**Kick-off: folding camera quadcopter with its own screen remote**

Our customer is a toy importer who supplies supermarket chains and reopens our price every year. They want a small camera drone that a beginner can fly straight from the box, without a phone. This is a cheap product: every part and every minute at the bench counts. Plan for 200,000 sets a year.

**Use**
- Flown indoors and in still garden air by people of 14 and up. It should hover almost hands-off, for at least 7 minutes, within 30 m of the pilot.
- The remote shows the live picture and records it on a microSD card. The pilot sets the view by hand before take-off, anywhere from level to straight down.

**Size and mass**
- Aircraft folded: within 135 × 95 × 50 mm, and no more than 110 g.
- Remote: within 145 × 90 × 55 mm.

**Power**
- Both units charge within 2 hours from the 5 V micro-USB leads that the importer already packs.
- The aircraft's battery is changed without tools. Cells need a UN 38.3 transport report.

**Handling**
- An open arm takes 4 N at the rotor. It may fold, but not break.
- The aircraft survives a 1 m drop onto a wooden floor.
- Blades will hit furniture. They must yield, and the owner must be able to replace them with a small screwdriver.
- A clip-on rotor guard may follow as an accessory, so leave a place for it.

**Our side**
We are a plastics moulder with an electronics assembly line. Moving slides in a mould have to earn their cost. Bench staff work with screwdrivers, soldering irons and simple presses, so nothing may depend on skilled adjustment.

---

**What the brief comes down to**

At the 110 g limit each rotor carries 0.27 N. Control needs thrust in reserve, also on a half-empty cell. The hardest static load is 4 N at a rotor. The folded envelope, 135 × 95 × 50 mm, decides most of the layout.

**1. Large rotors with hinged blades**

Ideal hover power is T^1.5/√(2ρA). At 0.27 N that is 1.0 W for a 100 mm rotor and 1.3 W for an 80 mm one. With a small battery I take 100 mm. A rigid 100 mm rotor is too long to lie across the 95 mm width. Lengthwise, it would stick out 50 mm behind a front rotor's axis, which already folds back to the tail. So each blade hangs on a 2 mm pin, 6 mm from the axis. It swings straight when the rotor spins, yields when it hits something, and stows along the arm.

**2. Arms on two levels**

The pivots on each side stand 56.4 mm apart and the arms are 67.7 mm long from pivot to rotor. Folded toward each other on one level, they would collide. The front arms therefore sit 17.8 mm higher. That leaves 8.6 mm between the rear arm's top and the front arm's underside, and the stowed rear blades lie there. Rear arms fold first, then the front ones, each through 117°. A leg under each front pod reaches the floor, and two fins carry the tail.

**3. The motor lies down**

Hover takes about 2.3 mN·m at 8,300 rpm per rotor. A cheap 7 × 20 mm coreless motor gives 0.7 mN·m continuously, so direct drive loses. An upright motor with spur gears also loses. The folded rear pods pass under the body's shoulders, which start 28.2 mm above the floor; a 20 mm can with 8 mm of hub above it fills that height. Laid along the arm, the motor fits a beam 9.2 mm deep, and a 12-tooth pinion drives a 46-tooth crown gear.

- Hover: 0.7 × 3.83 × 0.9 = 2.4 mN·m available, 2.3 needed. That is 5% to spare on estimates, so it isn't shown yet.
- Full throttle: 1.17 × 3.83 × 0.9 = 4.0 mN·m at the current limit, 3.4 needed.
- Speed: 38,600 / 3.83 = 10,100 rpm.

Four rotors should then lift about 147 g, or 135 g at 3.5 V; both are estimates. At 110 g hover torque would rise to 2.6 mN·m, above the continuous rating. I therefore hold the aircraft to 100 g.

A crown gear is sensitive to height. It sits above the pinion, so that lift and tooth force both push it against the upper bush, 0.03 mm away. Nobody has to shim it. Sintered bronze bushes of 1.5 and 2.5 mm bore carry the steel shaft.

**4. One screw closes the body and makes the hinge**

Each arm turns on a hollow 5 mm post of the lower shell, and a body screw passes up through it. Four such screws and two at the nose close the shells and trap the arms. Separate hinge pins would add four parts and an operation.

An O-ring under each root is squeezed from 1.0 to 0.8 mm; it takes up play and brakes the fold. A moulded finger clicks into a notch at each end of travel, and the ends of the shell's slot are the stops. The open rear arm also bears on an angled rib.

The root must be thin to enter the body, so it is solid except for the leads' way. At 4 N the moment is 4 × 67.7 = 271 N·mm. With an estimated 11 mm³ at the pivot's spool, that is 25 MPa, against about 40 for ABS. Notches at the bore and the step are left out, and a factor of 1.6 would use up the margin. The root must be recalculated with them before release, and thickened if it fails.

**5. A battery that slides in**

A loose pouch with a wired plug is cheaper, but owners would pull on its leads. The 600 mAh cell goes in a welded case with its charger, micro-USB socket and 10 A fuse. The case slides in from the tail onto two blades, and a thumb latch holds it. A bulkhead in the lower shell takes the plugging force, so the flight board doesn't.

At the latch a hand comes close to the rotors. A motor whose own transistor fails closed would spin on there until the battery is out, whatever the remote says. One main transistor on the flight board therefore feeds all four motors. It turns on only for a flight, and off whenever the motors are stopped. Before each start the controller pulses one motor with it off, and refuses to start if current flows. Its 7 mΩ takes 0.05 V at full throttle, which costs about 3 g of lift.

**6. Holding position and aiming the view**

Satellite positioning fails indoors. A small camera looking down measures drift, and a barometer under foam measures height. The front camera hangs between two cheeks on two knobs. O-rings hold its setting, and lugs stop it at level and at 90° down. A tilt motor isn't asked for.

**7. The remote's face**

With the screen above the sticks, a 44 mm bezel and 30 mm stick collars take 74 of the 90 mm, and all the keys must crowd between the sticks. Placed between sticks 97 mm apart, a 2.2-inch screen fits in 130 × 80 mm and leaves room for keys below each thumb. Thirteen keys come as three mouldings on springy straps. One board carries sticks, switches and radios, and is to carry the card socket.

**8. Leads**

Each motor has a soldered pair that runs inside the arm and round the pivot. The front pairs have at least 9 mm of slack, of which folding takes 8. Fences keep the rear pairs away from the battery. Cameras and display use flat cables; lamps and video board plug in.

**Making**
- Shells, arms, covers, hubs, cases and keys: injection-moulded ABS, with body walls of 1 to 1.15 mm. All need draft and must open in one direction.
- Slides only in four moulds: lower shell, camera shell, battery cap and remote back. Each has side features that a plain mould can't release.
- Blades: polypropylene, which bends before it breaks. Pinion: PA6. Crown gear: acetal. Lenses: polycarbonate.
- Rotor shafts: cold-headed stainless steel, ground only at the journals.
- Window, label and foam pad: die-cut.
- Circuit boards: FR4, assembled on our own line.
- Bought: motors, bushes, O-rings, screws, cells, cameras, display, sticks, switches and connectors.

**Assembly and service**
1. Press pinions, gears and bushes. Lay shaft and motor in each upturned arm and screw on its cover.
2. Slip the hub on its hexagon, hang the blades and fit the plate with one screw.
3. Fit the camera, then the flight board with its video harness. Plug in the video board below the hatch and snap on the belly cover.
4. Set O-rings and arms on their posts and solder the leads from above.
5. Plug in the lamps, close the body with six screws and slide in the battery.
6. Load the remote's front shell, close it with four screws and press on the stick caps.

Blades need one screw per rotor. An arm needs a soldering iron.

**Check against the brief**
- Folded size: met, about 118 × 85 × 45 mm, measured over the stowed blades.
- Mass: 97 g by estimate; to be weighed.
- Remote: met, 130 × 80 × 46 mm.
- Flight time: 0.6 Ah / 4 A = 9 minutes, less a reserve; to be tested against 7.
- Range, picture and steady hover: to be tested.
- Charging: 0.6 Ah / 0.45 A = 80 minutes plus the taper for the aircraft; both units to be tested.
- View from level to straight down: met, 90° between stops.
- microSD recording: the shell has the card's opening, but the socket isn't in the model yet; to be added and tested.
- Battery without tools, blades with a screwdriver: met.
- Yielding blades: each can swing back 101° on its pin; to be tested on furniture.
- 4 N at the rotor and 1 m drop: to be tested.
- UN 38.3: to be confirmed with the cell's supplier.
- Place for a guard: met, two catches under each pod.
- Bench tools: open. The battery's case needs an ultrasonic welder, which the brief doesn't list; without one, its joint must change.
- Price and bench time at 200,000 sets a year: not costed; both need quotes and a timed trial build.

**Weak spots that stay open**
- The motors hover close to their continuous rating, so added mass shortens their life. If they overheat in the arm, despite its vents, the aircraft must get lighter or the motor larger.
- The rear arm's stop gives 2 to 3° at 4 N, by estimate. The stress in its 1.2 mm rib is still to be calculated.
- Peak current of 9.5 A lies close to the 10 A fuse and plug. Either these get a higher rating, or the 2.2 A limit per motor comes down.

design.py (build123d, millimetres) builds the pieces and their assembly, and ends with product, the parts list, where each made piece names the folder of its shop programs. Its other words: bodies: what moves as one, the first standing still; joins: how the copies of a body hold; joints: a tree, each at 0 in the pose drawn; stops: copies that meet at the end of a range; couples: gears, screws, belts and cables; followers: pushed along until they touch; cables: drawn only; order: each copy with the way it comes from, and how far; show: about six seconds of the product at work; beside: lies by the product; limbs: a latch, tab or flap that bends as part of its piece; yearly: how many are made in a year; spec: the ratings, loads, sizes and flows of such a product; drives: what moves each axis; tools: tool points with their payload; balances: it walks, flies, swims or balances. Part 1 of 3:

FILE: design.py
"""Folding camera quadcopter with its screen remote. The nose points to +y."""

from functools import cache
from math import acos, atan2, cos, degrees, hypot, pi, radians, sin, tan

from build123d import *


WALL, SHELL, RIB = 1.0, 1.15, 1.2
DRAFT = 1.0
PLAY = 0.1

# Screws
SCREW_D, SHORT_SCREW, LONG_SCREW = 1.4, 4, 5
HUB_SCREW, HUB_SCREW_PITCH = 6, 0.3  # M1.4, the one machine screw
PILOT, CLEAR, WELL, BOSS = 1.1, 1.5, 3.0, 3.4
CASE_SCREW_D, CASE_SCREW = 2, 8
CASE_PILOT, CASE_CLEAR, CASE_WELL, CASE_BOSS = 1.6, 2.2, 4.4, 4.4

# Skeleton: pivots of the right side, heights of the arms' undersides, sweep from abeam
FRONT_PIVOT, REAR_PIVOT = (19.8, 23.7), (19.8, -32.7)
FRONT_Z, REAR_Z = 25.7, 7.9
FRONT_SWEEP, REAR_SWEEP = 29, -32
FOLD = 117

# Arm, from the rotor's axis at the cover's underside; x runs outward
ARM_LENGTH, ARM_OFFSET = 67.6, 4
ARM_W, ARM_H, ARM_DRAFT, COVER_T = 10, 9.2, 1.8, 1.2
ROOT_LOW, ROOT_TOP = 3.6, 8.2
RAMP_X, RAMP_RUN, STEP_X, STEP_SKEW = -46, 4, -48.8, 24
PIVOT_BORE, POST_D, RING_R, SPOOL_R = 5.1, 5, 5, 3.5
DETENT_ANGLE, DETENT_DEPTH, DETENT_FLANK, DETENT_CREST, DETENT_PRELOAD = 183, 0.35, 55, 0.7, 0.04
FINGER_W, FINGER_GAP, FINGER_T = 3.4, 0.2, {True: 1.2, False: 1.1}  # the front fingers are longer, and so thicker
CORD, PIVOT_GLAND, GLAND_ROOF = 1, (7.6, 0.7), 5.3  # an O-ring under each root takes up its play and brakes it
ROOT_WEB = [(-65.4, -8), (-44.2, -8), (-44.2, 1.7), (-61.8, 1.7, 2), (-66.4, -1.2)]  # the thin root is solid but for the way of the leads
ROOT_CORES, ROOT_CORE_L, ROOT_CORE_W = [(-48.4, -3.1), (-49.6, -0.3)], 6, 1.5  # where it deepens, it runs out in two ribs
POD_R, POD_TOP, CAP_R, CAP_Z, CONE_Z = 9.3, 9.45, 7.7, 9.9, 10.3
TIP_R, TIP_H, TIP_SLOPE = 6.3, 6, 10
LUGS = [(-8.6, 5.8), (-8.6, -5.8)]
MID_SCREW, TIP_SCREW, SUNK = (-41, 0), (10.2, 0), 1.2
TOP_VENTS, TOP_VENT_Y, TOP_VENT_W = [(-21.8, 3.8), (-16.3, 3.8), (-11.6, 2.6)], 2.6, 1.5
COVER_VENTS = [(x, y) for x in (-18.6, -11.6) for y in (-2, 2)]
GUARD_CATCHES, CATCH_W, CATCH_WINDOW = [(-2, 4.6), (-2, -4.6)], 2.6, (1.2, 2)
LEG_X, LEG_ROOT, LEG_TIP = 5.5, (7, 9), (4.2, 6.4)
SKIRT_TOP, SKIRT_PLAY, GUSSET_TOP, GUSSET_ANGLES = 5.6, 0.2, 3.6, (-152, -68, 68, 152)  # these carry the leg's moment into the pod's wall

# Drive: 7 x 20 coreless motor, pinion and crown gear
MOTOR_D, MOTOR_L, MOTOR_SHAFT, MOTOR_REACH = 7, 20, 1, 5
MOTOR_X, MOTOR_Z = -9.1, ARM_H / 2
SADDLES = (-13.7, -26)
MODULE, PINION_TEETH, CROWN_TEETH, SHIFT, PRESSURE = 0.3, 12, 46, 0.3, 20
PINION_BACKLASH, CROWN_BACKLASH = 0.04, 0.08
RATIO = CROWN_TEETH / PINION_TEETH
PINION_X, PINION_FACE = -8.2, 2.2
CROWN_IN, CROWN_OUT = 6.8, 7.65
CROWN_TIP, CROWN_ROOT, CROWN_BACK = MOTOR_Z + 1.6, MOTOR_Z + 2.3, 7.7
BUSH_L, BUSH_WALL, BUSH_LIP, BUSH_FLANGE_T = 1.6, 0.75, 0.4, 0.4
LOWER_BUSH, UPPER_BUSH = 2.8, 7.55
END_PLAY, THRUST_GAP = 0.25, 0.03  # of the crown gear between the bushes' flanges; the share of it above the gear, which lift takes up
GEAR_FOOT, GEAR_TOP = LOWER_BUSH + END_PLAY - THRUST_GAP, UPPER_BUSH - THRUST_GAP
SHAFT_D, JOURNAL_D, SHAFT_FOOT, SHAFT_TOP, SHAFT_EDGE = 1.5, 2.5, 0.5, 12, 0.15
GEAR_SEAT_D, GEAR_SEAT = 1.6, (3.4, GEAR_TOP)  # knurled; the gear is pressed up to the shoulder of the upper journal
SHAFT_HEX, SHAFT_DRILL, SHAFT_TAP = 2.1, (1.1, 3), 2.4  # the hexagon drives the hub, and passes through the upper bush
BUSH_D, UPPER_BUSH_D = SHAFT_D + 2 * BUSH_WALL, JOURNAL_D + 2 * BUSH_WALL
KNURL_FIT, GEAR_FIT, PRESS, PUSH_FIT = 0.02, 0.08, 0.04, 0.1  # on the motor's and the rotor's knurl; flanged bushes, which the gear shuts in; seats whose walls give

# Rotor
HUB_FOOT, HUB_FLOOR, HUB_GAP, HUB_PLATE_T, HUB_RIB = 9.4, 12.6, 2.4, 1.0, 0.6
HUB_SEAT = HUB_FLOOR + HUB_GAP + 1.2
HUB_L, HUB_W, HUB_NECK, HUB_WELL = 18.6, 7, 4.3, 2.7  # the last is the radius of the pod's recess round the neck
BLADE_PIN_R, BLADE_PIN_D, BLADE_L, BLADE_Z = 6, 2, 44, 13.3
BLADE_PLAN = [(3.3, -2.4), (10.5, -7, 9), (BLADE_L, -2.9, 1.8), (BLADE_L, 3.1, 1.2), (9, 5.7, 14), (3.3, 3.9, 1.5)]
# station, trailing edge, leading edge, pitch angle, camber, thickness
BLADE_ROWS = [(2.5, -5.5, 5.5, 4, 0.1, 1.1), (10, -7.4, 6.1, 17, 0.6, 1.1), (20, -6.3, 5.4, 17, 0.6, 1.0), (32, -4.8, 4.5, 13.5, 0.45, 0.9), (45, -3.2, 3.5, 10, 0.3, 0.85)]
BLADE_EDGE = 0.55

# Body
BELLY_Z, TAIL_Y, NOSE_Y, ABOVE = 6.5, -45.5, 64.4, 48
FRONT_RIM, REAR_RIM = FRONT_Z + ROOT_TOP + PLAY, REAR_Z + ROOT_TOP + PLAY
TRAY_Z = FRONT_Z + ROOT_LOW - PLAY - WALL
WAIST, SHOULDER, BROW = (16.8, 7.6), (25.7, 17), (22.9, 53.2)
# y, half width at the rim, top of the side wall, fender, valley, crease x, crease z, crown
BACK_ROWS = [(-46.2, 14.7, 31.8, 34.5, 34.9, 10.2, 35.1, 35.5), (-44.2, 14.8, 32.9, 37.3, 38, 10.2, 38.3, 38.9), (-41, 14.9, 33.9, 39.3, 40.1, 10.2, 40.4, 41.1),
             (-35, 15.1, 34.5, 40.5, 41.3, 10.3, 41.6, 42.4), (-19, 15.6, 35.1, 41.3, 42.2, 10.8, 42.5, 43.3), (-5, 16.2, 35.3, 41.6, 42.5, 11.3, 42.8, 43.7),
             (WAIST[1], WAIST[0], 35.3, 41.5, 42.5, 11.8, 42.9, 43.8), (SHOULDER[1], SHOULDER[0], 35.6, 40.2, 40.9, 11.8, 43.1, 43.8),
             (32, 24.55, 36.9, 41.3, 40.7, 11.3, 42.9, 43.5), (44, 23.6, 36.7, 41.1, 40.5, 11.3, 41.9, 42.5), (BROW[1], BROW[0], 36.1, 39.7, 39.6, 11.4, 40.3, 40.9),
             (59.5, 16.7, 35.7, 38.2, 38.5, 11, 38.8, 39.3), (65.5, 10.8, 35.1, 36.2, 36.4, 8.4, 36.6, 37)]
BACK_CORNERS = (0, 6, 7, 10, 12)
NOSE = [(12.9, NOSE_Y - 1), (0, NOSE_Y + 0.2, 60)]
FLARE = [(14.3, TAIL_Y + 0.4), (23.7, -40, 1), (25.3, -26.5, 1), (13.6, -16)]
FLARE_TOP, FLARE_GROOVES = 21.6, (-29, -31, -33)
PANEL, PANEL_H = [(9, -38.1, 6.5), (9, 25.5, 6.5)], 0.7
PANEL_GROOVE = (0.8, 0.35)
SEAM_Y, SEAM = 49.2, (0.6, 0.35)
BUTTON_Y, BUTTON_R, BUTTON_SLOT, BUTTON_ROOT, BUTTON_NECK = 8.6, 3.4, 1.0, 3.3, 3.0
BUTTON_HINGE = 0.95  # thickness of the neck
LENS = [(12.1, 58.6, 1.2), (12.6, 48, 20), (17, 37.4, 3), (22.8, 37, 1.5), (21.9, 51, 7)]
LENS_FLOOR, LENS_PROUD, LAMP = 36.1, 0.4, (17.6, 45)
LENS_WEB, LENS_WEB_D = (20.6, 53.3), 4  # joins each lens pocket's floor to the side wall at the brow
NOSE_SCREW, NOSE_SEAT = (17.9, 54.2), 30.9
HULL_W, HULL_CHAMFER, HULL_FRONT = (14.4, 15.3, 16.3), 1.2, (34, 40)
TRAY_FOOT = [(13, 4.6), (24.2, 16.8), (21.5, 52.4), (13.6, 59.4), (0, 60.4, 60)]
TRAY_KNEE = 31.8
FIN_X, FIN_T = 11.3, 1.8
BELLY_VENT_X, BELLY_VENT_Y = (-5.6, 0, 5.6), (-18.5, -25, -31.3)
BELLY_DIMPLE, BELLY_SEAM_X = (0, -35.9), 13.9
BUMPER, BUMPER_SIZE, BUMPER_LOW = (15.8, -10.8), (1.8, 3.8), 9.5
HATCH, HATCH_TOP = (0, 13.35, 18.6, 37.9, 1), 14.5  # the video board comes up through it
FENCE_X, FENCE_T, FENCE_TOP, FENCES, GUIDES_Y = 13.05, 1, 23, [(-41, -32.6), (-26.6, -19.5)], (-14, -8, -1.5, 3)  # these guide the battery and keep the rear leads out of its way
STOP_FACE, STOP_GAP = (-0.4, 2.6), 0.05  # the open rear arm's stop: its ends along the heel, from the heel's corner, and its play
SEAT_WEB = (4, 5.6)  # joins each rear arm's seat to the flare's wall
BULKHEAD, BULKHEAD_WALL, BULKHEAD_TOP = (22.8, 5.4), 0.95, 28.6  # holds the battery plug and stops the battery

# Camera pod
TILT_Y, TILT_Z, TILT = 48.5, 19.5, 90
CAMERA_W, CAMERA_H, CAMERA_FRONT, CAMERA_SPLIT, CAMERA_BACK, CAMERA_WALL = 17.2, 13, 8.5, -3.4, -5.7, 1.2
CHEEK_IN, CHEEK_OUT, CHEEK_R = 9.3, 11.9, 5
KNOB_R, KNOB_SHANK, KNOB_FLAT, KNOB_TIP, KNOB_LUG = 4.1, 3, 1.1, 5.8, 1
SENSOR_W, SENSOR_T, BARREL_D, BARREL_H = 8, 2.6, 6, 2.4
RING_BOSS, RING_POCKET, RING_FLOOR = 6.6, 4.95, CHEEK_IN - 0.8  # a hexagonal pocket grips each O-ring and leaves it room to bulge
FLEX_POLES, CAMERA_POLES, FLEX_PITCH = 10, 18, 0.5

# Belly cover
COVER_PLAN, COVER_Z, COVER_FLOOR = [(15.2, -9.5, 1.5), (15.2, 33.4, 2)], 3, 1.6
FLOW_Y, AERIAL_HOLE = 19.7, (12, -4.3)
HOOK_Y, HOOK_X, HOOK_W, HOOK_Z, HOOK_BARB = (8, 20.5), 12.8, 4, 11.3, 0.4

# Battery module
PACK_W, PACK_LOW, PACK_SPLIT, PACK_TOP, PACK_FRONT, PACK_WALL, PACK_STEP = 24.6, 13.5, 19, 26.1, 12.4, 1.2, 0.4
WELD_RIDGE, WELD_PLAY = (0.45, 0.3), 0.05  # width and height of the energy director; play beside the tongue
CAP_BACK, CAP_TOP, CAP_BEVEL = -47.7, 34, 1.9
LABEL, LABEL_R = (16, 2.6, 0.1), 0.5
LATCH_W, LATCH_Z, LATCH_Y, LATCH_BARB = 13.6, 8.8, -34.5, 0.6
CELL, CELL_END_PLAY = (20, 44, 9), 0.7  # a 902042 pouch with its protection board; it has 1 at each side, and 1.2 above to swell into
CHARGE_BOARD, CHARGE_Y, CHARGE_Z = (22, 9.6, 0.8), 6.3, 16.8
PACK_SOCKET_X, PACK_USB_X, BLADE_CONTACT_Z, CONTACT_PITCH = -4.5, 5.5, 19.8, 3.2
CONTACT, CONTACT_L, CONTACT_LEAD, PLUG_T = (0.5, 2.4), 5.7, 0.45, 3.2
CELL_PADS, THERMISTOR_PAD, CHARGE_LAMP = [(PACK_SOCKET_X + k * CONTACT_PITCH / 2, 3.9) for k in (-1, 1)], (9, 3.3), (5.5, 9.3)

# Boards of the aircraft
FLIGHT_BOARD, FLIGHT_Y, FLIGHT_Z = (26, 42, 0.8), 25, 29.6
PACK_PLUG = (PACK_SOCKET_X, 15.3)
FLIGHT_SCREWS = [(x, y) for x in (-11, 11) for y in (PACK_PLUG[1], 31.5)]
MOTOR_PADS = {"front right": (10.9, 36.8), "front left": (-10.9, 36.8), "rear right": (10.9, 7.8), "rear left": (-10.9, 7.8)}
PAD_PITCH, PLUG_PITCH = 2.2, 1.25
POWER_SWITCH = (0, 10.2)
LAMP_PLUGS, VIDEO_PLUG, BAROMETER = [(7.2, 42.9), (-7.2, 42.9)], (0, 33), (6.3, 21)
FLIGHT_AERIAL = (-11.7, 21.6)
MAIN_TRANSISTOR = (-4.5, 19.6)  # beside the battery plug; it feeds all four motors
BARO_PAD, BARO_PAD_Z = (5, 5, 3), 30.65  # the upper shell presses the foam a quarter of its thickness onto the sensor
VIDEO_BOARD, VIDEO_Y, VIDEO_Z = (18, 34, 0.8), 15, 9.6
VIDEO_SOCKET, FRONT_FLEX, FLOW_FLEX, VIDEO_MODULE = (-6.4, 23), (0, 29.2), (0, 8), (0, 11)
SWITCH_H, SWITCH_TRAVEL = 9.5, 0.25

# Remote, from its own middle
REMOTE_AT, REMOTE_TURN = (-9.7, 181.7), -2.9
REMOTE_W, REMOTE_FOOT, REMOTE_HEAD, REMOTE_TAB = 130, -38.6, 41, 38
REMOTE_PLAN = [(REMOTE_W / 2, REMOTE_FOOT, 12), (REMOTE_W / 2, 25.5, 9), (REMOTE_TAB, 31, 2), (REMOTE_TAB, REMOTE_HEAD, 6.5)]
REMOTE_WALL, REMOTE_FLOOR, REMOTE_SPLIT, FACE_Z = 1.5, 9.5, 29.3, 32
GRIP, GRIP_AT = (36, 62, 15), (44, -5.5)
SCREEN_Y, BEZEL, BEZEL_Z, WINDOW, WINDOW_R = 14.2, (62.6, 44.2), 35, (58.6, 40.6, 1), 1.5
PICTURE, PICTURE_Y, DISPLAY = (45, 33.8), 15.1, (55.2, 40, 2.4)
STICK, STICK_Z, STICK_THROW = (48.5, 13.3), 26, 25
RING_BASE, RING_OPEN, RING_Z, DOME_R, NECK_D, NECK_TOP = 14.6, 11, 34.8, 13.2, 7, 43.6
THUMB_R, THUMB_TOP, THUMB_STEM, LEVER_D, LEVER_TOP = 8.8, 45.5, 4, 4, 38
STICK_LEGS, STICK_LEG_D, STICK_LEG_HOLE = [(x, y) for x in (-5.9, 5.9) for y in (-5.9, 5.9)], 1.1, 1.3  # soldered through the board, they take the thumb's force
KEY_Z, KEY_TOP, STRAP_T, STRAP_W, KEY_BAR_Y = 29.1, 33, 1.2, 1.6, -31.5
# keys of the right hand's set and of the middle row: x, y, width, height, top
SIDE_KEYS = [(50.8, -8, 8, 5.2, KEY_TOP), (40.3, -8, 8, 5.2, KEY_TOP), (40.3, -17.3, 8, 5.2, KEY_TOP), (52.7, -21, 7, 7, KEY_TOP + 2)]
MIDDLE_KEYS = [(10.65 * k, -17.5, 6.8, 6.8, KEY_TOP) for k in range(-2, 3)]
KEY_BAR_X, KEY_EYE, KEY_PIN, KEY_PIN_HEAD = (29, 61.2), 1.8, 1.2, (2, 0.6)
SIDE_KEY_PINS, MIDDLE_KEY_PINS = [(KEY_BAR_X[0], -12), (46.5, KEY_BAR_Y), (KEY_BAR_X[1], -13)], [(-16, KEY_BAR_Y), (16, KEY_BAR_Y)]
LAMP_HOLES = [(17.3 + 2.75 * k, -25) for k in range(4)]
PANEL_SEAM = (32, -11.3)
LIP_ROOT = 0.5  # how far the root of each locating lip reaches toward the wall
INSERT_W, INSERT_LOW, INSERT_TOP = 103, 17, 30.4
REMOTE_BOARD_Z, REMOTE_BOARD_T = 17.9, 1.6
CASE_SCREWS = [(x, y) for s in (-1, 1) for x, y in ((34 * s, -25), (33.4 * s, 26))]
BOARD_SCREWS = [(-57.5, -1.8), (57.5, -1.8), (5.3, -25.5)]
REMOTE_USB_X, CARD_X, DISPLAY_FLEX, REMOTE_CELL, REMOTE_CELL_PLUG = -12, 10, (0, -7), (41.5, 30, 5), (-33, -2)
REMOTE_MODULE, REMOTE_AERIAL, CARD_SLOT, REMOTE_CELL_Y = (0, 10), (-29, 18), (12.4, 2.6), 16
FLEX_SLOT = (0, -1.8, 8, 2, 0.9)  # the display's cable passes through the board to a socket on its open back

ARMS = {
    "front right": dict(side=1, front=True, hub=111, blades=(-71, -25.5)),
    "front left": dict(side=-1, front=True, hub=-17, blades=(84, 87)),
    "rear right": dict(side=1, front=False, hub=92, blades=(-109, 32)),
    "rear left": dict(side=-1, front=False, hub=158.5, blades=(-29, -60.5)),
}


# ---------------------------------------------------------------- sketches and features

def polar(r, angle, about=(0, 0)):
    return (about[0] + r * cos(radians(angle)), about[1] + r * sin(radians(angle)))


def both_sides(half):
    """Corners of the right side, from the rear forward, with their mirror images."""
    return [*half, *[(-c[0], *c[1:]) for c in half[::-1] if c[0]]]


def pair(x, y):
    return [(x, y), (-x, y)]


def oblong(x, y, w, h, r=0):
    return [(x + sx * w / 2, y + sy * h / 2, r) for sx, sy in ((-1, -1), (1, -1), (1, 1), (-1, 1))]


def hexagon(across_flats):
    return [polar(across_flats / 2 / cos(pi / 6), 60 * k) for k in range(6)]


def mitred(before, here, after, inset):
    """The corner of two lines after both have moved to their left by inset."""
    a, b = ((Vector(q[:2]) - Vector(p[:2])).normalized() for p, q in ((before, here), (here, after)))
    return Vector(here[:2]) + Vector(-a.Y - b.Y, a.X + b.X) * (inset / (1 + a.dot(b))), a, b


def outline(corners, z=0, inset=0, plane=Plane.XY):
    """A sketch through corners (x, y, radius), listed anticlockwise, moved inward by inset."""
    turns = []
    for before, here, after in zip([corners[-1], *corners], corners, [*corners[1:], corners[0]]):
        p, a, b = mitred(before, here, after, inset)
        if len(here) > 2 and here[2]:
            r, half = max(here[2] - inset * (1 if a.cross(b).Z > 0 else -1), 0.2), acos(a.dot(b)) / 2
            turns.append((p - a * r * tan(half), p + (b - a).normalized() * r * (1 / cos(half) - 1), p + b * r * tan(half)))
        else:
            turns.append((p,))
    edges = []
    for turn, following in zip(turns, [*turns[1:], turns[0]]):
        edges += [Edge.make_three_point_arc(*turn)] if len(turn) == 3 else []
        edges.append(Edge.make_line(turn[-1], following[0]))
    return plane.offset(z) * Face(Wire(edges))


def prism(corners, z0, z1, inset=0, draft=DRAFT, plane=Plane.XY):
    """The outline drawn from z0 to z1, narrowing by the draft."""
    with BuildPart() as solid:
        if draft:
            loft([outline(corners, z0, inset, plane), outline(corners, z1, inset + abs(z1 - z0) * tan(radians(draft)), plane)], ruled=True)
        else:
            extrude(outline(corners, z0, inset, plane), z1 - z0, dir=plane.z_dir)
    return solid.part


def rib(x, y, w, h, z0, z1, draft=DRAFT / 2):
    return prism(oblong(x, y, w, h), z0, z1, draft=draft)


def slot(x, y, w, h, z0, z1, draft=0):
    return prism(oblong(x, y, w, h, min(w, h) * 0.48), z0, z1, draft=draft)


def peg(at, d, z0, z1, draft=DRAFT / 2, plane=Plane.XY):
    """A boss, pin or cored hole: d across at z0, narrowing toward z1 by the draft."""
    base = Plane(plane.from_local_coords((*at, z0)), x_dir=plane.x_dir, z_dir=plane.z_dir * (1 if z1 > z0 else -1))
    h = abs(z1 - z0)
    return Solid.make_cone(d / 2, d / 2 - h * tan(radians(draft)), h, base) if draft else Solid.make_cylinder(d / 2, h, base)


def pilot(at, d, z0, z1):
    """A screw's cored hole with its lead-in."""
    lead = 0.2 if z1 > z0 else -0.2
    shank = peg(at, d + 0.06, z0, z1) if abs(z1 - z0) > 4 * d else peg(at, d, z0, z1, 0)
    return [shank, peg(at, d + 0.4, z0, z0 + lead * 1.2, 45)]


def turned(profile, at=(0, 0)):
    """The profile (r, z, radius) revolved about a vertical axis."""
    with BuildPart() as solid:
        revolve(outline(profile, plane=Plane.XZ), Axis.Z)
    return solid.part.moved(Location((*at, 0)))


def mirrored(part, plane=Plane.YZ):
    with BuildPart() as other:
        mirror(part, about=plane)
    return other.part


def right_and_left(parts):
    return [*parts, *[mirrored(p) for p in parts]]


# ---------------------------------------------------------------- arms

PIVOT = (-ARM_LENGTH, -ARM_OFFSET)
SKEW = Plane.XZ.rotated((0, 0, STEP_SKEW))


def at_pivot(a, b, r=0):
    return (PIVOT[0] + a, PIVOT[1] + b, r)


HEEL = [at_pivot(3.4, ARM_OFFSET + ARM_W / 2, 3), at_pivot(-3, 3.4)]
BEAM = [(-6.3, -6.3), (-6.3, 6.3), (-11, ARM_W / 2, 6), *HEEL, at_pivot(2.7, -3.6),
        at_pivot(6.4, ARM_OFFSET - ARM_W / 2, 6), (-11, -ARM_W / 2, 6)]
BEAM_ROOM = [(MOTOR_X, -4), (MOTOR_X, 4), at_pivot(3.7, 8), at_pivot(0.9, 5.6), at_pivot(-0.5, 7.3), at_pivot(-7, 5), at_pivot(-7, -7), at_pivot(3, -7),
             at_pivot(2.6, -2.3), at_pivot(6.1, 0)]
POD_TIP = [(4.1, -8.2), (20.2, 0, TIP_R), (4.1, 8.2)]


def under_ramp(lift):
    """All that lies below the cover's face at that height; toward the root it climbs a skewed ramp."""
    x = (RAMP_X + lift / 2) * cos(radians(STEP_SKEW))
    return prism([(-110, -40), (50, -40), (50, lift), (x, lift), (x - RAMP_RUN, lift + ROOT_LOW), (-110, lift + ROOT_LOW)], -70, 70, draft=0, plane=SKEW)


def over_step(drop):
    """All that lies above the root, whose top is a step lower than the beam's."""
    x = (STEP_X + drop / 2) * cos(radians(STEP_SKEW))
    return prism([(-110, ROOT_TOP - drop), (x - 1, ROOT_TOP - drop), (x + 1, ROOT_TOP - drop + 2), (-110, ROOT_TOP - drop + 2)], -70, 70, draft=0, plane=SKEW)


def cover_screws(front):
    """Each screw's place, and how deep its head's seat lies in the cover."""
    return {at: 0 for at in (LUGS if front else [*LUGS, TIP_SCREW])} | {MID_SCREW: SUNK}


def motor_room():
    return peg((0, MOTOR_Z), MOTOR_D - PUSH_FIT, MOTOR_X - MOTOR_L, MOTOR_X, 0, Plane.YZ)


def ring_radius(notched):
    """The notched ring is the one further from the finger's root: the cover's at the front, the arm's at the rear."""
    return RING_R if notched else RING_R - DETENT_DEPTH - PLAY


def gland_boss(grow=0):
    """The cover's boss over the O-ring's gland, on which the arm's spool stands."""
    return peg(PIVOT, 2 * (ring_radius(False) + grow), ROOT_LOW + COVER_T / 2, GLAND_ROOF, 0)


def detent_flank(r):
    """Half the width of the finger's ridge at radius r."""
    return DETENT_CREST / 2 + (r - RING_R + DETENT_DEPTH) / tan(radians(DETENT_FLANK))


def detent_notches():
    """Each is a little narrower than the ridge, which therefore bears on both flanks and stays bent."""
    side = [(r, detent_flank(r - DETENT_PRELOAD)) for r in (RING_R - DETENT_DEPTH - 0.03, RING_R + 0.7)]
    notch = prism([*[(r, -w) for r, w in side], *side[::-1]], ROOT_LOW - 1, ARM_H, draft=0)
    return [notch.moved(Location((*PIVOT, 0), (0, 0, DETENT_ANGLE + turn))) for turn in (0, FOLD)]


def pod_bore(z):
    """The radius of the gear room's wall at height z."""
    return POD_R - WALL + 0.05 - 0.1 * z / (ARM_H - WALL)


@cache
def arm_body(front):
    """A channel, open below, from the pivot's spool to the gear pod; a rear pod has a tip for one more screw."""
    roof = ARM_H - WALL
    with BuildPart() as room:
        add(prism(BEAM_ROOM, 0, roof, -0.05, ARM_DRAFT))
        add(over_step(WALL), mode=Mode.SUBTRACT)
        add(turned([(0, 0), (pod_bore(0), 0), (pod_bore(roof), roof), (CAP_R - 1.1, roof), (CAP_R - 1.5, CAP_Z - WALL), (HUB_WELL + WALL, CAP_Z - WALL),
                    (HUB_WELL + 0.6, UPPER_BUSH + BUSH_FLANGE_T), (0, UPPER_BUSH + BUSH_FLANGE_T)]))
        add(prism([(-2.6, 0), (2.6, 0), (2.5, CROWN_ROOT + 0.2), (-2.5, CROWN_ROOT + 0.2)], MOTOR_X - 0.5, -7, draft=0, plane=Plane.YZ))  # way of the pinion
        add([peg(PIVOT, 2 * SPOOL_R + 0.1, ARM_H, -1), peg(MID_SCREW, BOSS, ARM_H, COVER_T + SUNK), rib(MOTOR_X - MOTOR_L - 0.55, 0, 1, 10, ARM_H, MOTOR_Z + 1.6),
             *[rib(x, 0, 1, 10, ARM_H, MOTOR_Z) for x in SADDLES]], mode=Mode.SUBTRACT)
        add(prism(ROOT_WEB, ARM_H, -1).cut(*[rib(x + ROOT_CORE_L / 2, y, ROOT_CORE_L, ROOT_CORE_W, -2, ARM_H + 1) for x, y in ROOT_CORES]), mode=Mode.SUBTRACT)
    with BuildPart() as arm:
        lean = (ARM_H - WALL) * tan(radians(ARM_DRAFT))
        loft([outline(BEAM, 0, -0.03), outline(BEAM, ARM_H - 0.3, lean), outline(BEAM, ARM_H, lean + 0.3)], ruled=True)
        add(peg(PIVOT, 2 * ring_radius(not front), 0, ROOT_TOP, 0))
        add(over_step(0), mode=Mode.SUBTRACT)
        add(peg(PIVOT, 2 * SPOOL_R + 0.6, ROOT_TOP - 0.5, ROOT_TOP + PLAY, 0))  # thrust collar, which the O-ring holds against the upper shell
        add(turned([(0, 0), (POD_R + 0.05, 0), (POD_R - 0.1, POD_TOP - 0.3), (POD_R - 0.4, POD_TOP), (CAP_R, POD_TOP), (CAP_R - 0.5, CAP_Z), (HUB_WELL + 0.6, CONE_Z),
                    (HUB_WELL + 0.1, CONE_Z), (HUB_WELL, UPPER_BUSH + BUSH_L), (0, UPPER_BUSH + BUSH_L)]))
        add([*[peg(at, BOSS, 0, TIP_H) for at in LUGS], *([] if front else [prism(POD_TIP, COVER_T, TIP_H, draft=TIP_SLOPE)])])
        add([room.part, under_ramp(COVER_T), gland_boss(PLAY)], mode=Mode.SUBTRACT)
        add(motor_room(), mode=Mode.SUBTRACT)
        add([slot(x, y, length, TOP_VENT_W, roof - 0.5, ARM_H + 1) for x, length in TOP_VENTS for y in (-TOP_VENT_Y, TOP_VENT_Y)], mode=Mode.SUBTRACT)
        add([peg((0, 0), UPPER_BUSH_D - PRESS, 7, CONE_Z, 0), peg((0, 0), UPPER_BUSH_D + 0.4, UPPER_BUSH + BUSH_FLANGE_T, UPPER_BUSH + BUSH_FLANGE_T + 0.3, 45),
             peg((-5.5, 0), 1.2, roof, CONE_Z + 1, 0)], mode=Mode.SUBTRACT)  # bush seat and grease hole
        add([peg(PIVOT, PIVOT_BORE, 0, ARM_H, 0), *([] if front else detent_notches())], mode=Mode.SUBTRACT)
        add([h for at, seat in cover_screws(front).items() for h in pilot(at, PILOT, seat + COVER_T, seat + TIP_H - WALL)], mode=Mode.SUBTRACT)
    return arm.part


def make_front_right_arm():
    return arm_body(True)


def make_front_left_arm():
    return mirrored(arm_body(True), Plane.XZ)


def make_rear_left_arm():
    return arm_body(False)


def make_rear_right_arm():
    return mirrored(arm_body(False), Plane.XZ)


def leg_skirt():
    """A deep spigot, open toward the pinion, with gussets to the lower bush's seat; it bears on the pod's wall by crush ribs."""
    foot, head = pod_bore(COVER_T) - SKIRT_PLAY, pod_bore(SKIRT_TOP) - SKIRT_PLAY
    with BuildPart() as skirt:
        add(turned([(foot - 1.1, COVER_T), (foot, COVER_T), (head, SKIRT_TOP - 0.3), (head - 0.3, SKIRT_TOP), (head - 0.95, SKIRT_TOP)]))
        add(rib(-POD_R, 0, 8, 5.4, COVER_T, SKIRT_TOP + 1, -DRAFT), mode=Mode.SUBTRACT)
        gusset = prism([(2.1, COVER_T), (head - 0.6, COVER_T), (head - 0.6, GUSSET_TOP), (2.1, LOWER_BUSH - 0.7)], -WALL / 2, WALL / 2, draft=0, plane=Plane.XZ)
        crush = prism([(head - 0.5, COVER_T), (pod_bore(COVER_T), COVER_T), (pod_bore(SKIRT_TOP - 0.8), SKIRT_TOP - 0.8), (head - 0.5, SKIRT_TOP - 0.1)], -0.2, 0.2, draft=0, plane=Plane.XZ)
        add([*[gusset.rotate(Axis.Z, angle) for angle in GUSSET_ANGLES], *[crush.rotate(Axis.Z, angle) for angle in (0, *GUSSET_ANGLES)]])
    return skirt.part


@cache
def arm_cover(front):
    """The plate that closes an arm and carries the lower bush; at the front it carries the leg too."""
    seat = LOWER_BUSH - BUSH_FLANGE_T
    with BuildPart() as cover:
        with BuildSketch():
            add([outline(BEAM)] if front else [outline(BEAM), outline(POD_TIP)])
            Circle(POD_R + 0.05)
            with Locations(*LUGS):
                Circle(BOSS / 2)
            with Locations(PIVOT):
                Circle(ring_radius(front))
        extrude(amount=ROOT_TOP)
        add(under_ramp(COVER_T), mode=Mode.INTERSECT)
        add(under_ramp(0), mode=Mode.SUBTRACT)
        add([gland_boss(), peg((0, 0), 5, 0.5, seat), peg((0, 0), 5, 0.5, -1, 5), peg(MID_SCREW, WELL + 2 * WALL, 0.5, COVER_T + SUNK), *[rib(x, y, CATCH_W, CATCH_W, 0.5, -1.6, 3) for x, y in GUARD_CATCHES]])
        add([rib(x, 0, 1.2, ARM_W - 2 * WALL - 0.25, 0.5, 2.5) for x in SADDLES])
        add(motor_room(), mode=Mode.SUBTRACT)
        if front:
            root, tip = oblong(LEG_X, 0, *LEG_ROOT, 2.6), oblong(LEG_X, 0, *LEG_TIP, 1.9)
            mouth = oblong(LEG_X - 0.4, 0, LEG_ROOT[0] - 0.8, LEG_ROOT[1] - 0.8, 2.8)
            add(leg_skirt())
            loft([outline(root, 0), outline(tip, -FRONT_Z)])
            loft([outline(mouth, COVER_T, 1.15), outline(tip, 1.5 - FRONT_Z, 1.15)], mode=Mode.SUBTRACT)
            extrude(outline(tip, -FRONT_Z, 0.6), 0.3, mode=Mode.SUBTRACT)
        else:
            with BuildSketch(Plane.XY.offset(COVER_T)):  # spigot that centres the lower bush in the pod
                Circle(POD_R - WALL - 0.03)
                Circle(POD_R - WALL - 1.2, mode=Mode.SUBTRACT)
                Rectangle(9, 2 * POD_R, mode=Mode.INTERSECT)
            extrude(amount=0.9)
        add([rib(x - (CATCH_W + CATCH_WINDOW[0]) / 2 - 0.05, y, *CATCH_WINDOW, -1, COVER_T, 0) for x, y in GUARD_CATCHES], mode=Mode.SUBTRACT)
        add([peg(MID_SCREW, WELL, SUNK, -1, -DRAFT), *[peg(at, CLEAR, -1, COVER_T + SUNK, 0) for at in cover_screws(front)]], mode=Mode.SUBTRACT)
        add([peg((0, 0), BUSH_D - PRESS, seat, LOWER_BUSH - BUSH_L, 0), peg((0, 0), BUSH_D + 0.4, seat, seat - 0.3, 45), peg((0, 0), 2, seat, 0, 0)], mode=Mode.SUBTRACT)
        add([peg(PIVOT, PIVOT_BORE, 0, ARM_H, 0), peg(PIVOT, PIVOT_GLAND[0], ROOT_LOW, ROOT_LOW + PIVOT_GLAND[1], 0), *(detent_notches() if front else []),
             *[slot(x, y, 2.6, 1.4, -1, COVER_T) for x, y in COVER_VENTS]], mode=Mode.SUBTRACT)
        add([peg(at_pivot(8.6, 2.6)[:2], 1.6, ROOT_LOW, ROOT_LOW + 0.1, 30), peg((-5, 0), 1.8, 0, 0.1, 30)], mode=Mode.SUBTRACT)  # dimples
    return cover.part


def make_front_right_cover():
    return arm_cover(True)


def make_front_left_cover():
    return mirrored(arm_cover(True), Plane.XZ)


def make_rear_left_cover():
    return arm_cover(False)


def make_rear_right_cover():
    return mirrored(arm_cover(False), Plane.XZ)


# ---------------------------------------------------------------- drives

PITCH_R = MODULE * PINION_TEETH / 2
BASE_R = PITCH_R * cos(radians(PRESSURE))


def half_tooth(r):
    """Half the angle that a pinion tooth takes at radius r, in radians."""
    involute = lambda a: tan(a) - a
    return (pi / 2 + 2 * SHIFT * tan(radians(PRESSURE))) / PINION_TEETH + involute(radians(PRESSURE)) - involute(acos(min(BASE_R / r, 1)))


def make_pinion():
    tip, root = PITCH_R + MODULE * (0.85 + SHIFT), PITCH_R - MODULE * (1.4 - SHIFT)
    with BuildPart() as pinion:
        with BuildSketch():
            Circle(root)
            with BuildSketch(mode=Mode.PRIVATE) as tooth:
                with BuildLine():
                    flanks = [[polar(r, s * degrees(half_tooth(r) - PINION_BACKLASH / PITCH_R / 2)) for r in (BASE_R, (BASE_R + tip) / 2, tip)] for s in (-1, 1)]
                    for flank in flanks:
                        ThreePointArc(*flank)
                    Line(flanks[0][2], flanks[1][2])
                    Polyline(flanks[0][0], (root - 0.2, flanks[0][0][1]), (root - 0.2, flanks[1][0][1]), flanks[1][0])
                make_face()
            with PolarLocations(0, PINION_TEETH):
                add(tooth.sketch)
            Circle((MOTOR_SHAFT - KNURL_FIT) / 2, mode=Mode.SUBTRACT)
        extrude(amount=PINION_FACE)
    return pinion.part


def crown_section(r):
    """A crown tooth at radius r: the rack that rolls on the pinion there."""
    roll = r / RATIO
    slope = tan(acos(BASE_R / roll))
    thick = 2 * pi * r / CROWN_TEETH - 2 * roll * half_tooth(roll) - CROWN_BACKLASH
    tip, root = (thick / 2 + (z - MOTOR_Z - roll) * slope for z in (CROWN_TIP, CROWN_ROOT))
    return outline([(-tip, CROWN_TIP), (tip, CROWN_TIP), (root, CROWN_ROOT), (-root, CROWN_ROOT)], r, plane=Plane.YZ)


def make_crown_gear():
    """Lift and tooth force hold its hub against the upper bush; pushed down, its web gives until the hub stands on the lower. The web steps down to clear the upper bush's seat."""
    foot, top, bore = GEAR_FOOT, GEAR_TOP, (GEAR_SEAT_D - GEAR_FIT) / 2
    with BuildPart() as tooth:
        loft([crown_section(CROWN_IN), crown_section(CROWN_OUT)])
    with BuildPart() as gear:
        add(turned([(bore + 0.1, foot), (1.65, foot), (1.75, CROWN_ROOT - 0.3), (3.6, CROWN_ROOT - 0.3), (4.2, CROWN_ROOT), (CROWN_OUT + 0.1, CROWN_ROOT), (CROWN_OUT + 0.1, CROWN_BACK),
                    (3.9, CROWN_BACK), (3.3, CROWN_BACK - 0.3), (2.1, CROWN_BACK - 0.3), (2, top), (bore + 0.15, top), (bore, top - 0.3), (bore, foot + 0.3)]))
        with PolarLocations(0, CROWN_TEETH, 180 / CROWN_TEETH):
            add(tooth.part)
        with PolarLocations(4.1, 4, 45):
            Cylinder(1.3, 20, mode=Mode.SUBTRACT)
    return gear.part


def make_rotor_shaft():
    with BuildPart() as shaft:
        for d, low, high in ((SHAFT_D, SHAFT_FOOT, GEAR_TOP), (GEAR_SEAT_D, *GEAR_SEAT), (JOURNAL_D, GEAR_TOP, HUB_FOOT - PLAY)):
            with BuildSketch(Plane.XY.offset(low)):
                Circle(d / 2)
            extrude(amount=high - low)
        chamfer(shaft.edges().filter_by(GeomType.CIRCLE).sort_by(Axis.Z)[0], SHAFT_EDGE)
        add(prism(hexagon(SHAFT_HEX), HUB_FOOT - PLAY, SHAFT_TOP, draft=0))
        add([peg((0, 0), SHAFT_DRILL[0], SHAFT_TOP, SHAFT_TOP - SHAFT_DRILL[1], 0), peg((0, 0), SCREW_D, SHAFT_TOP, SHAFT_TOP - SHAFT_TAP, 0)], mode=Mode.SUBTRACT)
    return shaft.part


def flanged_bush(bore):
    with BuildPart() as bush:
        with BuildSketch():
            Circle(bore / 2 + BUSH_WALL + BUSH_LIP)
        extrude(amount=BUSH_FLANGE_T)
        with BuildSketch():
            Circle(bore / 2 + BUSH_WALL)
        extrude(amount=BUSH_L)
        Hole(bore / 2 + 0.015)
    return bush.part


def make_bush():
    return flanged_bush(SHAFT_D)


def make_upper_bush():
    return flanged_bush(JOURNAL_D)


def make_motor_can():
    with BuildPart() as can:
        with Locations((0, 0, -MOTOR_L / 2)):
            Cylinder(MOTOR_D / 2, MOTOR_L)
        fillet(can.edges().group_by(Axis.Z)[-1], 0.4)
        with Locations((0, 0, 0.2)):
            Cylinder(1.25, 0.6)
        with Locations((0, 0, -MOTOR_L)):
            Cylinder(MOTOR_D / 2 - 0.5, 0.8, mode=Mode.SUBTRACT)
        with Locations((0, 0, 0.5)):
            Hole(MOTOR_SHAFT / 2 + 0.03, MOTOR_L - 1.5)
    return can.part


def make_motor_shaft():
    with BuildPart() as shaft:
        with BuildSketch(Plane.XY.offset(MOTOR_REACH)):
            Circle(MOTOR_SHAFT / 2)
        extrude(amount=3 - MOTOR_REACH - MOTOR_L)
        chamfer(shaft.edges().group_by(Axis.Z)[-1], 0.1)
        with BuildSketch(Plane.XY.offset(PINION_X - MOTOR_X + 0.2)):  # straight knurl under the pinion
            with PolarLocations(MOTOR_SHAFT / 2 - 0.02, 6):
                RegularPolygon(0.05, 3)
        extrude(amount=PINION_FACE - 0.4)
    return shaft.part


# ---------------------------------------------------------------- rotors

BLADE_PINS = pair(BLADE_PIN_R, 0)


def make_hub():
    """It slips over the shaft's hexagon; the central screw clamps plate and hub down on the shaft's end."""
    top = HUB_FLOOR + HUB_GAP
    with BuildPart() as hub:
        with BuildSketch(Plane.XY.offset(HUB_FLOOR)):
            SlotOverall(HUB_L - 1, HUB_W - 1.4)
        extrude(amount=-WALL)
        add([peg((0, 0), HUB_NECK, HUB_FLOOR, HUB_FOOT), peg((0, 0), BOSS, HUB_FLOOR, top, 0)])
        add([turned([(0, HUB_FLOOR), (BLADE_PIN_D / 2, HUB_FLOOR), (BLADE_PIN_D / 2, top + 0.6), (BLADE_PIN_D / 2 - 0.3, top + 0.9), (0, top + 0.9)], at) for at in BLADE_PINS])
        add([prism(hexagon(SHAFT_HEX + 0.04), HUB_FOOT, SHAFT_TOP, draft=0), prism(hexagon(SHAFT_HEX + 0.5), HUB_FOOT, HUB_FOOT + 0.3, draft=45), peg((0, 0), CLEAR, top, SHAFT_TOP, 0)], mode=Mode.SUBTRACT)
    return hub.part


def make_hub_plate():
    low = HUB_FLOOR + HUB_GAP
    with BuildPart() as plate:
        with BuildSketch(Plane.XY.offset(low)):
            SlotOverall(HUB_L, HUB_W)
        extrude(amount=HUB_PLATE_T)
        with BuildSketch(Plane.XY.offset(low + HUB_PLATE_T)):  # rim, spine, eyes, and four spokes at each eye
            SlotOverall(HUB_L, HUB_W)
            SlotOverall(HUB_L - 2 * HUB_RIB, HUB_W - 2 * HUB_RIB, mode=Mode.SUBTRACT)
            Rectangle(2 * BLADE_PIN_R, HUB_RIB)
            Circle(2)
            for x, y in BLADE_PINS:
                with Locations(Location((x, y, 0), (0, 0, 0 if x > 0 else 180))):
                    Circle(1.6)
                    with PolarLocations(2.2, 2, -45, 180):
                        Rectangle(1.7, HUB_RIB)
                    with Locations(*[Location((-1.5, 1.6 * s, 0), (0, 0, 60 * s)) for s in (-1, 1)]):
                        Rectangle(3.6, HUB_RIB)
        extrude(amount=HUB_RIB)
        add([peg((0, 0), WELL, HUB_SEAT, HUB_SEAT + 1, 0), peg((0, 0), CLEAR, low, HUB_SEAT, 0),
             *[peg(at, BLADE_PIN_D + 0.05, low, HUB_SEAT + 1, 0) for at in BLADE_PINS]], mode=Mode.SUBTRACT)
    return plate.part


def camber_line(x, trail, lead, pitch, camber, _):
    """Trailing edge, middle and leading edge of the blade's mean line at station x."""
    return [Vector(x, y, BLADE_Z + y * tan(radians(pitch)) - sag) for y, sag in ((trail, camber), ((trail + lead) / 2, 0), (lead, camber))]


def blade_section(row):
    trail, middle, lead = camber_line(*row)
    edge, thick = Vector(0, 0, BLADE_EDGE / 2), Vector(0, 0, row[-1] / 2)
    return Face(Wire([Edge.make_bezier(trail + edge, (middle + thick) * 2 - (trail + lead) / 2 - edge, lead + edge), Edge.make_line(lead + edge, lead - edge),
                      Edge.make_bezier(lead - edge, (middle - thick) * 2 - (trail + lead) / 2 + edge, trail - edge), Edge.make_line(trail - edge, trail + edge)]))


@cache
def make_blade_ccw():
    """Blade of the rotors that turn anticlockwise seen from above; its leading edge is at +y."""
    low, top = HUB_FLOOR + PLAY, HUB_FLOOR + HUB_GAP - PLAY
    with BuildPart() as blade:
        loft([blade_section(row) for row in BLADE_ROWS])
        extrude(outline(BLADE_PLAN), 20, mode=Mode.INTERSECT)
        extrude(outline([(-2.8, -2.8, 2.7), (6, -2.8, 6), (10.2, 0, 1.8), (6, 2.8, 6), (-2.8, 2.8, 2.7)], low), top - low)
        extrude(outline([(3, -1.9, 0.6), (5.6, -1.9, 3), (8.5, 0, 1), (5.6, 1.9, 3), (3, 1.9, 0.6)], top), -0.8, mode=Mode.SUBTRACT)
        Cylinder(BLADE_PIN_D / 2 + PLAY, 40, mode=Mode.SUBTRACT)
    return blade.part


def make_blade_cw():
    return mirrored(make_blade_ccw(), Plane.XZ)


# ---------------------------------------------------------------- body

def arm_place(side, front):
    """Where an arm's own frame stands when the arm is open."""
    (x, y), z, sweep = (FRONT_PIVOT, FRONT_Z, FRONT_SWEEP) if front else (REAR_PIVOT, REAR_Z, REAR_SWEEP)
    return Location((side * x, y, z), (0, 0, sweep if side > 0 else 180 - sweep)) * Location((ARM_LENGTH, ARM_OFFSET * hand(side, front), 0))


def hand(side, front):
    """1 for the arms whose rotors turn anticlockwise, -1 for their mirror images."""
    return side if front else -side


def at_right_pivot(part, front):
    """A feature drawn about the origin, with an arm of hand 1 open along +x, set at a pivot of the right side."""
    return (part if front else mirrored(part, Plane.XZ)).moved(Location((*(FRONT_PIVOT if front else REAR_PIVOT), 0), (0, 0, FRONT_SWEEP if front else REAR_SWEEP)))


def arm_slot(front):
    """The way of an arm's root through the side wall; its two ends are the arm's stops."""
    outer, inner = ARM_OFFSET + ARM_W / 2, ARM_OFFSET - ARM_W / 2 + 0.05
    folded = [polar(hypot(a, inner), degrees(atan2(inner, a)) - FOLD) for a in (9, 22)]
    corners = [(22, outer), (2, outer), polar(RING_R + 0.5, 110), (-2, 0), polar(RING_R + 1.5, -FOLD - 22), *folded, (22, -20)]
    rim = FRONT_RIM if front else REAR_RIM
    return at_right_pivot(prism(corners, rim - (ROOT_TOP - ROOT_LOW) - 2 * PLAY, rim + 1, draft=-DRAFT), front)


def detent_finger(front, root, tip):
    """A springy finger whose ridge clicks into the notches of the root's ring."""
    r, w, t, crest = RING_R + FINGER_GAP, FINGER_W / 2, FINGER_T[front], RING_R - DETENT_DEPTH
    section = [(r, -w), (r + t, -w), (r + t, w), (r, w), (r, detent_flank(r)), (crest, DETENT_CREST / 2), (crest, -DETENT_CREST / 2), (r, -detent_flank(r))]
    return at_right_pivot(prism(section, tip, root, draft=-DRAFT / 2).rotate(Axis.Z, DETENT_ANGLE), front)

def below_rim(shift=0):
    """All that lies below the seam of the shells, which steps down behind the shoulders."""
    return prism([(-90, -30), (110, -30), (110, FRONT_RIM + shift), (WAIST[1] - shift, FRONT_RIM + shift), (WAIST[1] - 1 - shift, REAR_RIM + shift), (-90, REAR_RIM + shift)],
                 -70, 70, draft=0, plane=Plane.YZ)


def back_section(row, foot):
    y, w, side, fender, valley, crease_x, crease_z, crown = row
    at = lambda z: w + (FRONT_RIM - z) * tan(radians(1.5))
    run = w - crease_x
    flank = [(at(side), side), (at(side) - 0.15, side + 0.65 * (fender - side)), (w - 0.3 * run, fender), (crease_x + 0.33 * run, valley), (crease_x, crease_z)]
    right, left = ([Vector(s * x, y, z) for x, z in flank] for s in (1, -1))
    feet = [Vector(s * at(foot), y, foot) for s in (1, -1)]
    return Face(Wire([Edge.make_line(feet[0], right[0]), Edge.make_bezier(*right), Edge.make_bezier(right[-1], (0, y, 2 * crown - crease_z), left[-1]),
                      Edge.make_bezier(*left[::-1]), Edge.make_line(left[0], feet[1]), Edge.make_line(feet[1], feet[0])]))


@cache
def back(inset=0):
    """The sculpted back of the aircraft, or the room that lies inset under it."""
    rows, foot = [], REAR_RIM - 2 - inset
    for k, row in enumerate(BACK_ROWS):
        y, w, *heights = row
        before, after = (BACK_ROWS[k - 1] if k else (y - 1, *row[1:])), (BACK_ROWS[k + 1] if k + 1 < len(BACK_ROWS) else (y + 1, *row[1:]))
        plan = mitred(*[(r[1], r[0]) for r in (before, row, after)], inset)[0]
        top = mitred(*[(r[0], r[-1]) for r in (before, row, after)], -inset)[0]
        drop = row[-1] - top.Y
        rows.append((plan.Y + top.X - y, plan.X, row[2] - 0.4 * drop, row[3] - drop, row[4] - drop, row[5] - 0.3 * inset, row[6] - drop, top.Y))
    with BuildPart() as skin:
        for first, last in zip(BACK_CORNERS, BACK_CORNERS[1:]):
            loft([back_section(row, foot) for row in rows[first:last + 1]])
        ends = both_sides([(40, TAIL_Y), (40, NOSE_Y - 3.5), *NOSE])
        loft([outline(ends, 10, inset), outline(ends, ABOVE, inset + 0.35)], ruled=True, mode=Mode.INTERSECT)
    return skin.part


def upper_body(inset):
    """The back with its raised panel and the tail flares."""
    flare = both_sides(FLARE)
    with BuildPart() as panel:
        add(back(inset).moved(Location((0, 0, PANEL_H))))
        add(prism(both_sides(PANEL), FRONT_RIM + 3, ABOVE, inset=1.3 * inset, draft=0), mode=Mode.INTERSECT)
    with BuildPart() as body:
        add([back(inset), panel.part])
        loft([outline(flare, REAR_RIM - 1.5 - inset, inset - 0.05), outline(flare, FLARE_TOP - 0.6 - inset, inset + 0.2), outline(flare, FLARE_TOP - inset, inset + 0.6)], ruled=True)
    return body.part


def groove(strip, depth):
    """The part of an upright strip that lies within depth of the back's surface."""
    return strip.cut(back().moved(Location((0, 0, -depth))))


def panel_groove():
    width, depth = PANEL_GROOVE
    with BuildPart() as ring:
        add(prism(both_sides(PANEL), FRONT_RIM + 3, ABOVE, inset=-width, draft=0))
        add(prism(both_sides(PANEL), FRONT_RIM + 2, ABOVE + 1, inset=0.05, draft=0), mode=Mode.SUBTRACT)
    return groove(ring.part, depth)


def lens_pockets(z0, z1, inset=0, draft=0):
    return right_and_left([prism(LENS, z0, z1, inset, draft)])


def pack_way(low, top, width=PACK_W + 0.4):
    """An opening in the tail wall."""
    return rib(0, TAIL_Y, width, 5, low, top, DRAFT)


def button_hinge():
    """The pocket that thins the power button's neck and the panel behind it."""
    with BuildPart() as pocket:
        add(rib(0, BUTTON_ROOT - 1.2, 10, 7.4, BACK_ROWS[6][-1] - 2, ABOVE, 10))
        add(back().moved(Location((0, 0, PANEL_H - BUTTON_HINGE))), mode=Mode.INTERSECT)
    return pocket.part


def pad_post(top):
    """The cross of ribs that carries the barometer's pad."""
    return [rib(*BAROMETER, *size, BARO_PAD_Z + BARO_PAD[2], top, -DRAFT / 2) for size in ((WALL, 4.6), (4.6, WALL))]


@cache
def make_upper_shell():
    pivots = [(at, FRONT_RIM) for at in pair(*FRONT_PIVOT)] + [(at, REAR_RIM) for at in pair(*REAR_PIVOT)]
    nose_post, finger_tip, crown = NOSE_SEAT + WALL, FRONT_Z + ROOT_LOW + PLAY, BACK_ROWS[6][-1] + PANEL_H
    with BuildPart() as room:
        add(upper_body(SHELL))
        add(lens_pockets(LENS_FLOOR - WALL, ABOVE, -SHELL, -DRAFT), mode=Mode.SUBTRACT)
        add([peg(at, LENS_WEB_D, LENS_FLOOR - WALL, ABOVE, -DRAFT) for at in pair(*LENS_WEB)], mode=Mode.SUBTRACT)
        add([peg(at, BOSS, rim, ABOVE, -DRAFT / 2) for at, rim in pivots], mode=Mode.SUBTRACT)
        add([rib(*at, *size, rim, ABOVE if rim > FLARE_TOP else FLARE_TOP, -DRAFT / 2) for at, rim in pivots for size in ((WALL, 8.6), (7.4, WALL))], mode=Mode.SUBTRACT)  # these keep the arms down
        add([rib(x, -21, WALL, 42, PACK_TOP + 0.2, ABOVE, -DRAFT / 2) for x in (-7, 7)], mode=Mode.SUBTRACT)  # battery guides
        add(pad_post(ABOVE), mode=Mode.SUBTRACT)
        add([peg(at, BOSS, nose_post, ABOVE, -DRAFT / 2) for at in pair(*NOSE_SCREW)], mode=Mode.SUBTRACT)
        add([*right_and_left([detent_finger(True, ABOVE, finger_tip)]), peg((0, POWER_SWITCH[1] + 0.7), 2, FLIGHT_Z + FLIGHT_BOARD[2] + SWITCH_H + 0.05, ABOVE, -DRAFT)], mode=Mode.SUBTRACT)
    with BuildPart() as shell:
        add(upper_body(0))
        add([room.part, below_rim()], mode=Mode.SUBTRACT)
        add([peg(at, BOSS, nose_post, FRONT_RIM, -DRAFT / 2) for at in pair(*NOSE_SCREW)])
        add([*right_and_left([detent_finger(True, FRONT_RIM, finger_tip)]), *pad_post(FRONT_RIM)])
        add(rib(0, TAIL_Y + 0.5, 6, 0.9, PACK_TOP, PACK_TOP + 1.6))  # land for the gate, behind the battery's cap
        add(lens_pockets(LENS_FLOOR, ABOVE, draft=-DRAFT), mode=Mode.SUBTRACT)
        add([groove(rib(0, SEAM_Y, 25.6, SEAM[0], LENS_FLOOR + 3, ABOVE, 0), SEAM[1]), panel_groove()], mode=Mode.SUBTRACT)
        with BuildSketch(Plane.XY.offset(BACK_ROWS[6][-1] - 2)):  # the slot that frees the power button
            with Locations((0, BUTTON_Y)):
                Circle(BUTTON_R + BUTTON_SLOT)
            with Locations((0, (BUTTON_Y + BUTTON_ROOT) / 2)):
                Rectangle(BUTTON_NECK + 2 * BUTTON_SLOT, BUTTON_Y - BUTTON_ROOT)
                Rectangle(BUTTON_NECK, BUTTON_Y, mode=Mode.SUBTRACT)
            with Locations((0, BUTTON_Y)):
                Circle(BUTTON_R, mode=Mode.SUBTRACT)
        extrude(amount=5, mode=Mode.SUBTRACT)
        add(button_hinge(), mode=Mode.SUBTRACT)
        with BuildSketch(Plane.XY.offset(crown - 0.35)):  # the power symbol, sunk in the button
            with Locations((0, BUTTON_Y)):
                Circle(2.75)
                Circle(2.15, mode=Mode.SUBTRACT)
            with Locations((0, BUTTON_Y + 1.6)):
                Rectangle(2.8, 3, mode=Mode.SUBTRACT)
                Rectangle(0.6, 2.8)
        extrude(amount=1, mode=Mode.SUBTRACT)
        add([pack_way(REAR_RIM - 1, PACK_TOP + 0.2), *[peg(at, 3.05, LENS_FLOOR - WALL, LENS_FLOOR, 0) for at in pair(*LAMP)]], mode=Mode.SUBTRACT)
        add(right_and_left([peg((25.3 + (y + 26.5) * 0.118 + 0.2, y), 1.1, REAR_RIM + 1, FLARE_TOP + 1, -4) for y in FLARE_GROOVES]), mode=Mode.SUBTRACT)
        add([h for at, rim in pivots for h in pilot(at, PILOT, rim, rim + 4.3)] + [h for at in pair(*NOSE_SCREW) for h in pilot(at, PILOT, nose_post, nose_post + 3.5)], mode=Mode.SUBTRACT)
    return shell.part


@cache
def make_right_lens():
    with BuildPart() as hollow:
        add(back().moved(Location((0, 0, LENS_PROUD - 1.2))))
        add(lens_pockets(LENS_FLOOR - 1, ABOVE, 1.15, DRAFT)[0], mode=Mode.INTERSECT)
    with BuildPart() as lens:
        add(back().moved(Location((0, 0, LENS_PROUD))))
        add(lens_pockets(LENS_FLOOR, ABOVE, 0.05, DRAFT)[0], mode=Mode.INTERSECT)
        add(hollow.part, mode=Mode.SUBTRACT)
    return lens.part


def make_left_lens():
    return mirrored(make_right_lens())


def lower_body(inset):
    """Hull, shoulder tray and tail flares of the lower shell, or the room inside them."""
    def hull(z, chamfer):
        front = HULL_FRONT[0] + (HULL_FRONT[1] - HULL_FRONT[0]) * (z - BELLY_Z) / (TRAY_Z - BELLY_Z)
        lean = (REAR_RIM - z) * tan(radians(DRAFT))
        half = [(HULL_W[0], TAIL_Y + lean), (HULL_W[1], -19), (HULL_W[2], WAIST[1]), (HULL_W[2], front)]
        return outline(both_sides([(x - lean - chamfer, y) for x, y in half]), z, inset)

    rim, flare = both_sides([(TRAY_FOOT[0][0], 3.6), SHOULDER, BROW, *NOSE]), both_sides(FLARE)
    with BuildPart() as body:
        loft([hull(BELLY_Z + inset, HULL_CHAMFER - 0.25 * inset), hull(BELLY_Z + 2.3 + 0.5 * inset, 0), hull(FRONT_RIM + 1 + inset, 0)], ruled=True)
        loft([outline(both_sides(TRAY_FOOT), TRAY_Z + inset, 0.55 * inset), outline(rim, TRAY_KNEE + 0.6 * inset, 0.1 + inset), outline(rim, FRONT_RIM + 1 + inset, inset)], ruled=True)
        loft([outline(flare, BELLY_Z + inset, inset + 0.3), outline(flare, REAR_RIM + 1 + inset, inset)], ruled=True)
    return body.part


def cheek():
    """The plate on which the camera pod's right knob turns."""
    low = TILT_Z - CHEEK_R
    with BuildPart() as plate:
        add(prism([(HULL_FRONT[0], low), (TILT_Y + CHEEK_R - 0.1, low, CHEEK_R - 0.1), (TILT_Y + CHEEK_R + 0.5, TRAY_Z + 0.5), (HULL_FRONT[0], TRAY_Z + 0.5)], 0, 20, draft=0, plane=Plane.YZ))
        add(rib((CHEEK_IN + CHEEK_OUT) / 2, TILT_Y, CHEEK_OUT - CHEEK_IN + 0.16, 40, TRAY_Z + 1, low - 1), mode=Mode.INTERSECT)
        front = TILT_Y + CHEEK_R
        add(prism([(CHEEK_IN - 0.5, front - 2.8), (CHEEK_IN + 1, front + 1.7), (CHEEK_IN - 0.5, front + 1.7)], low - 1, TILT_Z + 4), mode=Mode.SUBTRACT)  # lead-in for the O-ring
    return plate.part


def knob_seat(reach=CHEEK_OUT + 1):
    """The right knob's bearing, and the quadrant that stops its lug."""
    half, r = KNOB_LUG / 2, KNOB_SHANK / 2 + 1.2
    quadrant = [(TILT_Y - half, TILT_Z - r), (TILT_Y + r, TILT_Z - r, r - half), (TILT_Y + r, TILT_Z + half), (TILT_Y - half, TILT_Z + half)]
    return peg((TILT_Y, TILT_Z), KNOB_SHANK + 0.15, CHEEK_IN - 0.3, reach, 0, Plane.YZ).fuse(prism(quadrant, CHEEK_OUT - 1.3, reach, draft=0, plane=Plane.YZ))


def hook_holes(z0, z1):
    return [rib(s * (HOOK_X - 1.05), y, 2.3, HOOK_W + 0.6, z0, z1, -DRAFT) for s in (-1, 1) for y in HOOK_Y]


def belly_hatch():
    """The way of the video board, through the belly and under the bulkhead."""
    return prism(oblong(*HATCH), BELLY_Z - 1, HATCH_TOP, draft=DRAFT / 2)
